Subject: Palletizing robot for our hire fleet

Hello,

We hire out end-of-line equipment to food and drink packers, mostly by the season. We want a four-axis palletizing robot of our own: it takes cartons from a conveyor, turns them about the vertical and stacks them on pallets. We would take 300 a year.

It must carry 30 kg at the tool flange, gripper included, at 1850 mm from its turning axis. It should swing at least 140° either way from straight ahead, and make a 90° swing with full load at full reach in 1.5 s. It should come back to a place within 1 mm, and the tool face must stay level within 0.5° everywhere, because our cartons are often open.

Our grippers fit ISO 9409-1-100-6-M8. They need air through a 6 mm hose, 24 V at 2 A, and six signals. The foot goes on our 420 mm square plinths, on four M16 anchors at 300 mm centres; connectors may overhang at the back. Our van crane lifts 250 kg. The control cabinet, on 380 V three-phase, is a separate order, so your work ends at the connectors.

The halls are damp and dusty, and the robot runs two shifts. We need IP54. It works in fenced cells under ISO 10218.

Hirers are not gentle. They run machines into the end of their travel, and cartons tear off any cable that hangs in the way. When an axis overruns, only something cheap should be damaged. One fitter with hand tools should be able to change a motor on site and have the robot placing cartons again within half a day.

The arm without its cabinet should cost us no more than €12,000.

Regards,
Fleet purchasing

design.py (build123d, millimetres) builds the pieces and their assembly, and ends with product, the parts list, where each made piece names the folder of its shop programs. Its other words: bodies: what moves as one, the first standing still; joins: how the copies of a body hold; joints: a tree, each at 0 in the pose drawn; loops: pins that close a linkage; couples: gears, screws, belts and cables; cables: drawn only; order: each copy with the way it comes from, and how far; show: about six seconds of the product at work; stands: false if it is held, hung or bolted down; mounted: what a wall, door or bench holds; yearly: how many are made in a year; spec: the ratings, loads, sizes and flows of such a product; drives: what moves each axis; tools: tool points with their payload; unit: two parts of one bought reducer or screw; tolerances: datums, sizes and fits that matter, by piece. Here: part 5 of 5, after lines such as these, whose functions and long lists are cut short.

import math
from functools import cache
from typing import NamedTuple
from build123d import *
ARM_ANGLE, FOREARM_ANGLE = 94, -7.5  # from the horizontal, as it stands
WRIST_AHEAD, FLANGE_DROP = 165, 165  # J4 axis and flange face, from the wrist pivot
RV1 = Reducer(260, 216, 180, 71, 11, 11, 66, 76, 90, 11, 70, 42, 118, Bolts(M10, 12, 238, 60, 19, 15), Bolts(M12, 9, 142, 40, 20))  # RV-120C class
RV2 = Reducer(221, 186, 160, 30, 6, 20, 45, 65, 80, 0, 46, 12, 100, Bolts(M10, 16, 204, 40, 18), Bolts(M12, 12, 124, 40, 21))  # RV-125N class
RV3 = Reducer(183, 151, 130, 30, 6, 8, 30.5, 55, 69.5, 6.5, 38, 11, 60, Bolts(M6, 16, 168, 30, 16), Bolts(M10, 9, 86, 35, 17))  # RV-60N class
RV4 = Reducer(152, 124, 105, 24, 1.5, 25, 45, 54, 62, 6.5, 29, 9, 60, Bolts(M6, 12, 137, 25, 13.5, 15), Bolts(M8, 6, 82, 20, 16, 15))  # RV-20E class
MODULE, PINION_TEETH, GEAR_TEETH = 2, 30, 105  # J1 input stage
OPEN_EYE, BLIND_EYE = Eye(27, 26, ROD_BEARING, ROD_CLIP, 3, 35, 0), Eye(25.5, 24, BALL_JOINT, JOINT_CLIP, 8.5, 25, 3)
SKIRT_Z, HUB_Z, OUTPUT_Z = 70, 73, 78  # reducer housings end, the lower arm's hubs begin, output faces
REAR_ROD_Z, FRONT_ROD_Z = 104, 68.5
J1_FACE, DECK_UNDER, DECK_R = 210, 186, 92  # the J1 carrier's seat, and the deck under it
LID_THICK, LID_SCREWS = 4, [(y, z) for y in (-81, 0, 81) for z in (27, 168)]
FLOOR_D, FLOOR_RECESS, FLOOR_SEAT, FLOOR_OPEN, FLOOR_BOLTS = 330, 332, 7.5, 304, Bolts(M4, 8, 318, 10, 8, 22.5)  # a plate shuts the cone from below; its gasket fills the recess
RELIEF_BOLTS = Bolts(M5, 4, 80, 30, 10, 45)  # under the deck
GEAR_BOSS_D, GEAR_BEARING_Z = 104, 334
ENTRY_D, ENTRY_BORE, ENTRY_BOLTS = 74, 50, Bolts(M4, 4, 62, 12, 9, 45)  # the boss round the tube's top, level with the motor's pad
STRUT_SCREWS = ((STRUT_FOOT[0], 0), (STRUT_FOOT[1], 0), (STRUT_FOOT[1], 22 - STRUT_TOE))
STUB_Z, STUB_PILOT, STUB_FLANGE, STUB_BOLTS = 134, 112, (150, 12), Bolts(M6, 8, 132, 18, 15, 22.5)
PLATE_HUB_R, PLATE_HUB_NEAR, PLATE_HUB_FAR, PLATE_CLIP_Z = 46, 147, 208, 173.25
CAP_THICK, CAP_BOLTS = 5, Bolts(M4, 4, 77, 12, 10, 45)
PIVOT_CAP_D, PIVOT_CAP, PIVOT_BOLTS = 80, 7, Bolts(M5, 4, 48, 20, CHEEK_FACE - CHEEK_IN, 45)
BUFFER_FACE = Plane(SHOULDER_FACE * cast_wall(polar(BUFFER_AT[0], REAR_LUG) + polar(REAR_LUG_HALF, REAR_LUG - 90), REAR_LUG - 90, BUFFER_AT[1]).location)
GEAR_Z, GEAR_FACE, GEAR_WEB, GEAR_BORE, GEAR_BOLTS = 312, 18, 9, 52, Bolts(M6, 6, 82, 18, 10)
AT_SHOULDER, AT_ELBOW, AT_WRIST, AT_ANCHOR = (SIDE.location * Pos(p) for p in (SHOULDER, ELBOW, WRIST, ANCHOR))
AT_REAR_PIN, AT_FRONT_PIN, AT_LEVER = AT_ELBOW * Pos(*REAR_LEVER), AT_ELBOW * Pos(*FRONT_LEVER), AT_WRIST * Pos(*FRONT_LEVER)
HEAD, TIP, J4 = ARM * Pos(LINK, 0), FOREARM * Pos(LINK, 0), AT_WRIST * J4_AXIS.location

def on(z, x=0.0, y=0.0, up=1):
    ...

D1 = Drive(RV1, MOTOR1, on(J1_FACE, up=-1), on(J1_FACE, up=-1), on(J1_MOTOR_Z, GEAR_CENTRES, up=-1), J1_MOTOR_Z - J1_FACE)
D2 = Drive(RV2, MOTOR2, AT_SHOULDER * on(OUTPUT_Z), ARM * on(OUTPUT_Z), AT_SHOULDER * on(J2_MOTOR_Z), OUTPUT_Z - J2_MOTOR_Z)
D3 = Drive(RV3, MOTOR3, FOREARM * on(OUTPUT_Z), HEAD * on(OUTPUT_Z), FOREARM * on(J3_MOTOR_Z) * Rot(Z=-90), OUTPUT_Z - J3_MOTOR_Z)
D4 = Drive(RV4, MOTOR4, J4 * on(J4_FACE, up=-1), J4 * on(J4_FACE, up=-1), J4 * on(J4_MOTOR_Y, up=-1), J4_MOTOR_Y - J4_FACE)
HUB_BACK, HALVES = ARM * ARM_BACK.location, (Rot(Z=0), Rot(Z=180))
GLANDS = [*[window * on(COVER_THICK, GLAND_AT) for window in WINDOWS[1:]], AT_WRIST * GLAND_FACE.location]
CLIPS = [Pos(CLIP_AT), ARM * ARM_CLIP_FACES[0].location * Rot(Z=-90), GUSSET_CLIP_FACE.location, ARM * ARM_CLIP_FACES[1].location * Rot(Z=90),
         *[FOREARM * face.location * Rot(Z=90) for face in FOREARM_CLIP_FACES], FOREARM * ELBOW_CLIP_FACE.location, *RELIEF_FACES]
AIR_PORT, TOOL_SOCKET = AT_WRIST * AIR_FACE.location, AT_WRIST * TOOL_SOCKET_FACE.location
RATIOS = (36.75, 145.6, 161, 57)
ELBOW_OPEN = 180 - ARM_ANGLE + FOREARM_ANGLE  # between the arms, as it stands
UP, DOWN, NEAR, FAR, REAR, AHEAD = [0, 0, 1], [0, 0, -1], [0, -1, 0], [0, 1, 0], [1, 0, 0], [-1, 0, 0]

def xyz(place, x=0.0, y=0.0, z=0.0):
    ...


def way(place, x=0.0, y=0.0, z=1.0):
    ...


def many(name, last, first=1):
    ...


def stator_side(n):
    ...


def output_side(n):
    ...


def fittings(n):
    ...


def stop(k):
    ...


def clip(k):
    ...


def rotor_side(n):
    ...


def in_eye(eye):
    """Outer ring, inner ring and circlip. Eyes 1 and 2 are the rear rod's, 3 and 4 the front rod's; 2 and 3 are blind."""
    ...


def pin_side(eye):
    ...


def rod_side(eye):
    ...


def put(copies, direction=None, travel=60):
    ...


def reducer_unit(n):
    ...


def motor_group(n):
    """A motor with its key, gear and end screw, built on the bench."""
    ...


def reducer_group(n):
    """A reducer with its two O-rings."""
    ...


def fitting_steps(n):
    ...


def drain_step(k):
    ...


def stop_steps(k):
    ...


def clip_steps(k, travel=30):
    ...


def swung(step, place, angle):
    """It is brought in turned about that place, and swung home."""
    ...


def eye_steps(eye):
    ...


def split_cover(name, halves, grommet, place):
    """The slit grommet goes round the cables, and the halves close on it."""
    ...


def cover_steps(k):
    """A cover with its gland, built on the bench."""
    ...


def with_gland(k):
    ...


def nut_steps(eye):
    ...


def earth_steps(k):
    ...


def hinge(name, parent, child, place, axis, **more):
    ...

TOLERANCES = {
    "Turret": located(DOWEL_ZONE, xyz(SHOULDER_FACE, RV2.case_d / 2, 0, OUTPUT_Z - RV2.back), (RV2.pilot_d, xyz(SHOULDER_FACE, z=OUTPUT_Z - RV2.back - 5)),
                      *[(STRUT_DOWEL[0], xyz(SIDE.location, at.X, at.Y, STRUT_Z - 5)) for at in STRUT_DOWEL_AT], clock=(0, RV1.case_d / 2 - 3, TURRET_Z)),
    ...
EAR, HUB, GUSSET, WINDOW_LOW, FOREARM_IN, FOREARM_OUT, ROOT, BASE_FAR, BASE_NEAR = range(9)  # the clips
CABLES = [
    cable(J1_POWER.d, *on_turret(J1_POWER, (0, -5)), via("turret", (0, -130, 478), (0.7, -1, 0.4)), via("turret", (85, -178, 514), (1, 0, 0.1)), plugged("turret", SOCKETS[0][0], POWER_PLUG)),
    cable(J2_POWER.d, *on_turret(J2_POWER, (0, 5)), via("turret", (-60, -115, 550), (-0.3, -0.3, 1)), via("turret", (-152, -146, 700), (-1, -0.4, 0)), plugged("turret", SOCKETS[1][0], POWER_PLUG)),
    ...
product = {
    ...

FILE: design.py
    "bodies": {
        "base": ["Base-1"],
        "turret": ["Turret-1", *stator_side(1), *stator_side(2), *fittings(1), *fittings(2), "Drain plug-5", *many("Motor screw", 8), "Motor O ring-1", "Gear bearing outer ring-1", "Wave washer-1", "Tube seal-1",
                   "Input seal-1", *clip(1), *clip(3), *stop(2), "Stop buffer-1", *many("Blanking screw", 4), "Strut-1", *many("Strut screw", len(STRUT_SCREWS)), "Strut dowel-1", "Toe dowel-1", "Anchor pin-1",
                   "Short spacer-5", *pin_side(1), "Entry seal-1", "Entry ring-1", *many("Entry screw", ENTRY_BOLTS.count)],
        "centre gear": ["Centre gear-1", "J1 input gear-1", "J1 input bearing inner ring-1", "Gear bearing inner ring-1", *many("Gear screw", GEAR_BOLTS.count)],
        "J1 rotor": rotor_side(1),
        "J2 rotor": rotor_side(2),
        "lower arm": ["Lower arm-1", *output_side(2), *output_side(3), "Hub gasket-1", *many("Window gasket", 2), *many("Hub cover", 2), "Hub grommet-1", "Blind cover-1", *with_gland(1), *many("Cover screw", 14),
                      "Elbow stub-1", *many("Stub screw", STUB_BOLTS.count), *many("Hub bearing cone", 2), "Hub spacer-1", "Lock nut-1", *many("J2 output washer", RV2.out_bolts.count),
                      *many("J3 output washer", RV3.out_bolts.count), "Port grommet-1", "Earth washer-3", "Earth terminal-3", "Earth screw-2", *clip(2), *clip(4)],
        "forearm": ["Forearm-1", *stator_side(3), *fittings(3), *many("Motor screw", 12, 9), "Input seal-2", *many("Window gasket", 4, 3), *with_gland(2), *with_gland(3), *many("Cover screw", 22, 15),
                    *many("Tip circlip", 2), *many("Tip bearing cup", 2), *many("Tip seal", 2), *stop(3), *stop(4), *clip(5), *clip(6), *clip(7)],
        "J3 rotor": rotor_side(3),
        "elbow plate": ["Elbow plate-1", "Hub circlip-1", *many("Hub bearing cup", 2), "Hub seal-1", "Hub cap-1", *many("Cap screw", CAP_BOLTS.count), "Plate pin-1", "Front pin-1", *pin_side(2), *pin_side(3)],
        "rear rod": ["Rear rod-1", *rod_side(1), *rod_side(2)],
        "front rod": ["Front rod-1", *rod_side(3), *rod_side(4)],
        "wrist": ["Wrist housing-1", *stator_side(4), *fittings(4), *many("Wrist motor screw", 4), "Wrist input seal-1", "Wrist shaft-1", "Tip shim-1", "Pivot cap-1", "Tie bolt-1",
                  *many("Shaft screw", PIVOT_BOLTS.count), *many("Tip bearing cone", 2), "Lever pin-1", "Lever washer-1", "Short spacer-6", *pin_side(4), "Conduit gland-4", "Air fitting-1", "Tool socket-1"],
        "J4 rotor": rotor_side(4),
        "flange": ["Tool flange-1", *output_side(4)],
    },
    # Screws in castings, reducers and shafts go in with medium thread locker, nipples and plugs with sealant; neither is listed as a join
    "joins": [
        *[[copy, seat, "press"] for seat, copies in {
            "Base-1": ["Cable tube-1", "Output dowel-1"],
            "Cable tube-1": many("Tube bush", 2),
            "Box lid-1": ["Earth stud-1"],
            "Battery cover-1": many("Standoff", 4),
            "Relief plate-1": many("Clinch nut", 2),
            "Turret-1": ["Tube seal-1", "Input seal-1", "Strut dowel-1", "Toe dowel-1", *many("Case dowel", 2)],
            "Lower arm-1": many("Output dowel", 3, 2),
            "Centre gear-1": ["Gear bearing inner ring-1"],
            "Forearm-1": ["Input seal-2", "Case dowel-3", *many("Tip seal", 2), *many("Tip bearing cup", 2)],
            "Elbow plate-1": ["Hub seal-1", *many("Hub bearing cup", 2)],
            "Rear rod-1": [in_eye(eye)[0] for eye in (1, 2)],
            "Front rod-1": [in_eye(eye)[0] for eye in (3, 4)],
            "Wrist housing-1": ["Wrist input seal-1", "Case dowel-4"],
            "Tool flange-1": ["Output dowel-4"],
        }.items() for copy in copies],
    ],
    # The controller limits J2 and J3 together, inside the stop pins: the forearm stays between 100 degrees below and 30 above the horizontal, and the flange
    # inside 1850 mm. J3's range is whole while J2 stands between 30 and 54, so it is run with J2 at 50
    "joints": [
        hinge("J1", "base", "turret", on(J1_FACE), UP, range=[-160, 160]),
        hinge("J2", "turret", "lower arm", AT_SHOULDER * on(OUTPUT_Z), NEAR, range=[ARM_ANGLE - 130, ARM_ANGLE - 10]),
        hinge("J3", "lower arm", "forearm", AT_ELBOW * on(OUTPUT_Z), FAR, range=[40 - ELBOW_OPEN, 145 - ELBOW_OPEN], after={"J2": 50}),
        hinge("J4", "wrist", "flange", D4.case, UP, range=[-360, 360]),
        hinge("plate pivot", "lower arm", "elbow plate", AT_ELBOW * on(PLATE_CLIP_Z), FAR),
        hinge("wrist pivot", "forearm", "wrist", AT_WRIST, FAR),
        hinge("rear rod pivot", "turret", "rear rod", AT_ANCHOR * on(REAR_ROD_Z + BLIND_EYE.wide / 2), FAR),
        hinge("front rod pivot", "elbow plate", "front rod", AT_FRONT_PIN * on(FRONT_ROD_Z + BLIND_EYE.wide / 2), FAR),
        hinge("centre gear", "turret", "centre gear", on(GEAR_BEARING_Z), UP),
        hinge("J1 rotor", "turret", "J1 rotor", D1.flange, UP),
        hinge("J2 rotor", "turret", "J2 rotor", D2.flange, NEAR),
        hinge("J3 rotor", "forearm", "J3 rotor", D3.flange, FAR),
        hinge("J4 rotor", "wrist", "J4 rotor", D4.flange, UP),
    ],
    "loops": [
        {"between": ["rear rod", "elbow plate"], "at": xyz(AT_REAR_PIN, z=REAR_ROD_Z + BLIND_EYE.wide / 2), "axis": FAR},
        {"between": ["front rod", "wrist"], "at": xyz(AT_LEVER, z=FRONT_ROD_Z + BLIND_EYE.wide / 2), "axis": FAR},
    ],
    "couples": [
        {"follows": "centre gear", "drive": "J1", "ratio": -RATIOS[0], "between": ["J1 input gear-1", "J1 reducer gears-1"], "unit": True},
        {"follows": "J1 rotor", "drive": "centre gear", "ratio": -GEAR_TEETH / PINION_TEETH, "between": ["J1 pinion-1", "Centre gear-1"]},
        {"follows": "J2 rotor", "drive": "J2", "ratio": RATIOS[1], "between": ["J2 input gear-1", "J2 reducer gears-1"], "unit": True},
        {"follows": "J3 rotor", "drive": "J3", "ratio": -RATIOS[2], "between": ["J3 input gear-1", "J3 reducer gears-1"], "unit": True},
        {"follows": "J4 rotor", "drive": "J4", "ratio": RATIOS[3], "between": ["J4 input gear-1", "J4 reducer gears-1"], "unit": True},
    ],
    # Torques: the motor's times the ratio at 75 to 80 %, or the reducer's rating where that is less.
    "drives": [{"joint": f"J{n}", "by": [f"J{n} stator-1", f"J{n} rotor-1"], "rated": rated, "peak": peak, "speed": speed, "brake": True}
               for n, rated, peak, speed in ((1, 960, 2450, 115), (2, 1160, 3060, 100), (3, 585, 1500, 111), (4, 108, 325, 300))],
    "tools": [{"on": "Tool flange-1", "at": xyz(J4, z=-FLANGE_DROP), "payload_kg": 30}],
    # Supplies, all from the cabinet (380 V three-phase, 5 kVA), which is left out with its main switch, 16 A breaker, fused 24 V supply, drivers, contactors and stop buttons:
    #   motor power, 380 V from four servo drivers through the power inlet: J1 and J2 6 A, 18 A peak (two pins a phase, 4 x 1.5 mm2, 10 mm cable); J3 3.5 A, 10 A peak (4 x 0.75, 8 mm); J4 2 A, 6 A peak (4 x 0.5, 7 mm)
    #   brakes, 24 V from a relay for each axis, on a pair in each power cable: J1 to J3 0.8 A, J4 0.5 A; the springs close them without current
    #   encoders, 5 V 0.15 A each from their drivers through the signal inlet, with RS-485, on a shielded 6 mm cable each, which also reports the winding's thermal protector
    #   encoder backup, 3.6 V 0.2 mA from the lithium cell on the battery board, behind a resistor and a diode, by a red pair to each encoder cable; 0.22 F hold it for 13 minutes while the cell is changed
    #   gripper, 24 V 2 A with three outputs and three inputs on a 5 mm cable, and air to 8 bar or vacuum in a 6 mm hose, through the signal inlet to the wrist's shelf
    #   earth, from the power inlet by a lead each to lid, base and lower arm, and by each power cable to its motor, which earths turret, forearm and wrist
    # The stop buttons on pendant and cabinet and the guard's switch open two channels of a safety relay, which takes the torque off all drivers and drops the brakes.
    "cables": CABLES,
    # All leads are torsion cable for 360 degrees a metre. Each comes tested, with its plug on and crimped contacts at its other end, and is drawn in contacts first, from its
    # motor down through conduits, glands and entry seal to the lid, where they latch into the inlet; then clips, glands and covers are shut. That has no step here
    "order": [
        {"group": "pedestal", "steps": [
            put("Base-1"), put("Cable tube-1", DOWN, 400), put("Tube bush-1", DOWN, 200), put("Output dowel-1", UP, 20), drain_step(1), put("Stop O ring-1", UP, 20), *stop_steps(1),
            {"group": "turret", "steps": [
                put("Turret-1"), put("Tube seal-1", DOWN, 140), put("Case dowel-1", DOWN, 20),
                {"group": "J1 reducer", "steps": [
                    put([*reducer_unit(1), "J1 input gear-1", "J1 input bearing inner ring-1", "J1 input bearing outer ring-1"]), put("J1 O ring-1", UP), put("J1 face ring-1", DOWN, 20), put("Centre gear-1", UP), put(many("Gear screw", GEAR_BOLTS.count), UP),
                    put(["Gear bearing inner ring-1", "Gear bearing outer ring-1"], UP), put("Wave washer-1", UP, 20)]},
                put("@J1 reducer", DOWN, 150), put(many("J1 case screw", RV1.case_bolts.count), DOWN, 80)]},
            put("@turret", UP, 200), put(many("J1 output screw", RV1.out_bolts.count), DOWN, 240), put("Tube bush-2", UP, 30),
            put("Entry seal-1", UP, 20), put("Entry ring-1", UP, 20), put(many("Entry screw", ENTRY_BOLTS.count), UP, 20),
            {"group": "relief plate", "steps": [put("Relief plate-1"), put(many("Clinch nut", 2), AHEAD, 20), put(many("Relief spacer", RELIEF_BOLTS.count), UP, 20)]},
            put("@relief plate", DOWN, 200), put(many("Relief screw", RELIEF_BOLTS.count), DOWN, 200),
            put("Floor gasket-1", DOWN, 20), put("Floor plate-1", DOWN, 20), put(many("Floor screw", FLOOR_BOLTS.count), DOWN, 20)]},
        put("@pedestal"),
        put("Motor O ring-1", UP), motor_group(1), put("@J1 motor", UP, 100), put(many("Motor screw", 4), UP, 260), drain_step(5),
        put("Input seal-1", FAR, 130), put("Case dowel-2", FAR), reducer_group(2), put("@J2 reducer", FAR, 170), put(many("J2 case screw", RV2.case_bolts.count), FAR, 80),
        motor_group(2), put("@J2 motor", NEAR, 120), put(many("Motor screw", 8, 5), NEAR, 240), *fitting_steps(1), *fitting_steps(2),
        *clip_steps(1), *clip_steps(3), *stop_steps(2), put("Stop buffer-1", way(BUFFER_FACE.location), 20), put(many("Blanking screw", 4), UP, 20),
        put(["Strut dowel-1", "Toe dowel-1"], FAR), put("Strut-1", FAR), put(many("Strut screw", len(STRUT_SCREWS)), FAR),
        {"group": "lower arm", "steps": [put("Lower arm-1"), put(many("Output dowel", 3, 2), NEAR, 20), drain_step(2), drain_step(3)]},
        put("@lower arm", FAR, 130), put(many("J2 output washer", RV2.out_bolts.count), FAR), put(many("J2 output screw", RV2.out_bolts.count), FAR, 90),
        *earth_steps(3), *clip_steps(2, 60), swung(put("Cable clip-4", FAR), CLIPS[WINDOW_LOW], 90), put("Clip screw-4", FAR), put("Port grommet-1", NEAR, 20),
        {"group": "forearm", "steps": [
            put("Forearm-1"), put("Input seal-2", FAR, 120), put("Case dowel-3", FAR, 20), reducer_group(3), put("@J3 reducer", FAR, 90), put(many("J3 case screw", RV3.case_bolts.count), FAR),
            motor_group(3), put("@J3 motor", NEAR, 100), put(many("Motor screw", 12, 9), NEAR, 170), *fitting_steps(3),
            *[put(f"Tip {part}-{k}", side) for k, side in ((1, NEAR), (2, FAR)) for part in ("circlip", "bearing cup", "bearing cone", "seal")],
            *clip_steps(5, 90), *clip_steps(6, 90), *clip_steps(7), *stop_steps(3), *stop_steps(4)]},
        put("@forearm", NEAR, 100), put(many("J3 output washer", RV3.out_bolts.count), FAR), put(many("J3 output screw", RV3.out_bolts.count), FAR, 90),
        put("Elbow stub-1", FAR), put(many("Stub screw", STUB_BOLTS.count), FAR, 90),
        {"group": "elbow plate", "steps": [put("Elbow plate-1"), put("Hub circlip-1", FAR), put("Hub bearing cup-1", NEAR), put("Hub bearing cone-1", NEAR), put("Hub seal-1", NEAR),
                                           put("Hub bearing cup-2", FAR)]},
        put("@elbow plate", FAR, 110), put("Hub spacer-1", FAR), put("Hub bearing cone-2", FAR), put("Lock nut-1", FAR), put("Hub cap-1", FAR), put(many("Cap screw", CAP_BOLTS.count), FAR),
        {"group": "wrist", "steps": [
            put("Wrist housing-1"), put("Wrist input seal-1", DOWN), put("Case dowel-4", DOWN, 20), reducer_group(4), put("@J4 reducer", DOWN), put(many("J4 case screw", RV4.case_bolts.count), DOWN),
            {"group": "flange", "steps": [put("Tool flange-1"), put("Output dowel-4", UP, 20), drain_step(4)]}, put("@flange", DOWN), put(many("J4 output screw", RV4.out_bolts.count), DOWN),
            motor_group(4), put("@J4 motor", UP, 330), put(many("Wrist motor screw", 4), UP, 280), *fitting_steps(4),
            put("Air fitting-1", UP, 20), put("Tool socket-1", way(TOOL_SOCKET), 30)]},
        put("@wrist", AHEAD, 120), put("Wrist shaft-1", FAR, 140), put(many("Shaft screw", PIVOT_BOLTS.count), FAR),
        {"group": "pivot cap", "steps": [put("Pivot cap-1"), put("Tip shim-1", FAR, 20)]}, put("@pivot cap", NEAR), put("Tie bolt-1", FAR, 150), put("Conduit gland-4", way(GLANDS[3]), 20),
        {"group": "rear rod", "steps": [put("Rear rod-1"), *eye_steps(1), put("Short spacer-5", NEAR, 20), put("Plate pin-1", FAR), *eye_steps(2), put("Short spacer-2", FAR, 110)]},
        swung(put("@rear rod", NEAR, 110), AT_REAR_PIN, -10), *nut_steps(2), put("Anchor pin-1", NEAR, 100), put("Short spacer-1", FAR), *nut_steps(1),
        {"group": "front rod", "steps": [put("Front rod-1"), *eye_steps(4), put("Short spacer-6", NEAR, 20), put("Front pin-1", FAR), *eye_steps(3), put("Short spacer-3", FAR, 140)]},
        swung(put("@front rod", NEAR, 110), AT_FRONT_PIN, 6), *nut_steps(3), put("Lever washer-1", UP), put("Lever pin-1", NEAR, 130), put("Short spacer-4", FAR), *nut_steps(4),
        put(["Hub gasket-1", *many("Window gasket", 2)], way(HUB_BACK), 20),
        *split_cover("hub cover", many("Hub cover", 2), "Hub grommet-1", HUB_BACK), put("Blind cover-1", FAR), *cover_steps(1), put(many("Cover screw", 14), way(HUB_BACK), 15),
        put(many("Window gasket", 4, 3), FAR, 20), *cover_steps(2), *cover_steps(3), put(many("Cover screw", 22, 15), FAR),
        {"group": "lid", "steps": [put("Box lid-1"), put("Earth stud-1", REAR, 30), *earth_steps(1), put(["Power inlet-1", "Signal inlet-1"], REAR), put(many("Inlet screw", 8), REAR)]},
        *clip_steps(8, 400), *clip_steps(9, 400), *earth_steps(2), put("Lid gasket-1", REAR, 20), put("@lid", REAR, 40), put(many("Lid screw", len(LID_SCREWS)), REAR),
        {"group": "battery cover", "steps": [put("Battery cover-1"), put(many("Standoff", 4), REAR, 30), put("Battery board-1", AHEAD), put(many("Board screw", 4), AHEAD)]},
        put("Battery gasket-1", REAR, 20), put("@battery cover", REAR), put(many("Battery screw", 2), REAR),
    ],
    "show": [
        {"move": {"J1": -55, "J2": 42, "J3": -3, "J4": 55}, "seconds": 1.3},
        {"move": {"J2": 8, "J3": 14}, "seconds": 1},
        {"move": {"J1": 110, "J4": -200}, "seconds": 1.8},
        {"move": {"J2": 56, "J3": 46}, "seconds": 1},
        {"move": {"J1": 0, "J2": 0, "J3": 0, "J4": 0}, "seconds": 1.6},
    ],
    "tolerances": TOLERANCES,
    "stands": False,
    "mounted": ["Base-1"],
    "spec": {"grams": 190000, "ip": 54, "mates": [["Tool flange-1", "PCD 100"]], "loads": [{"on": "Tool flange-1", "newtons": 295, "way": DOWN}]},
}
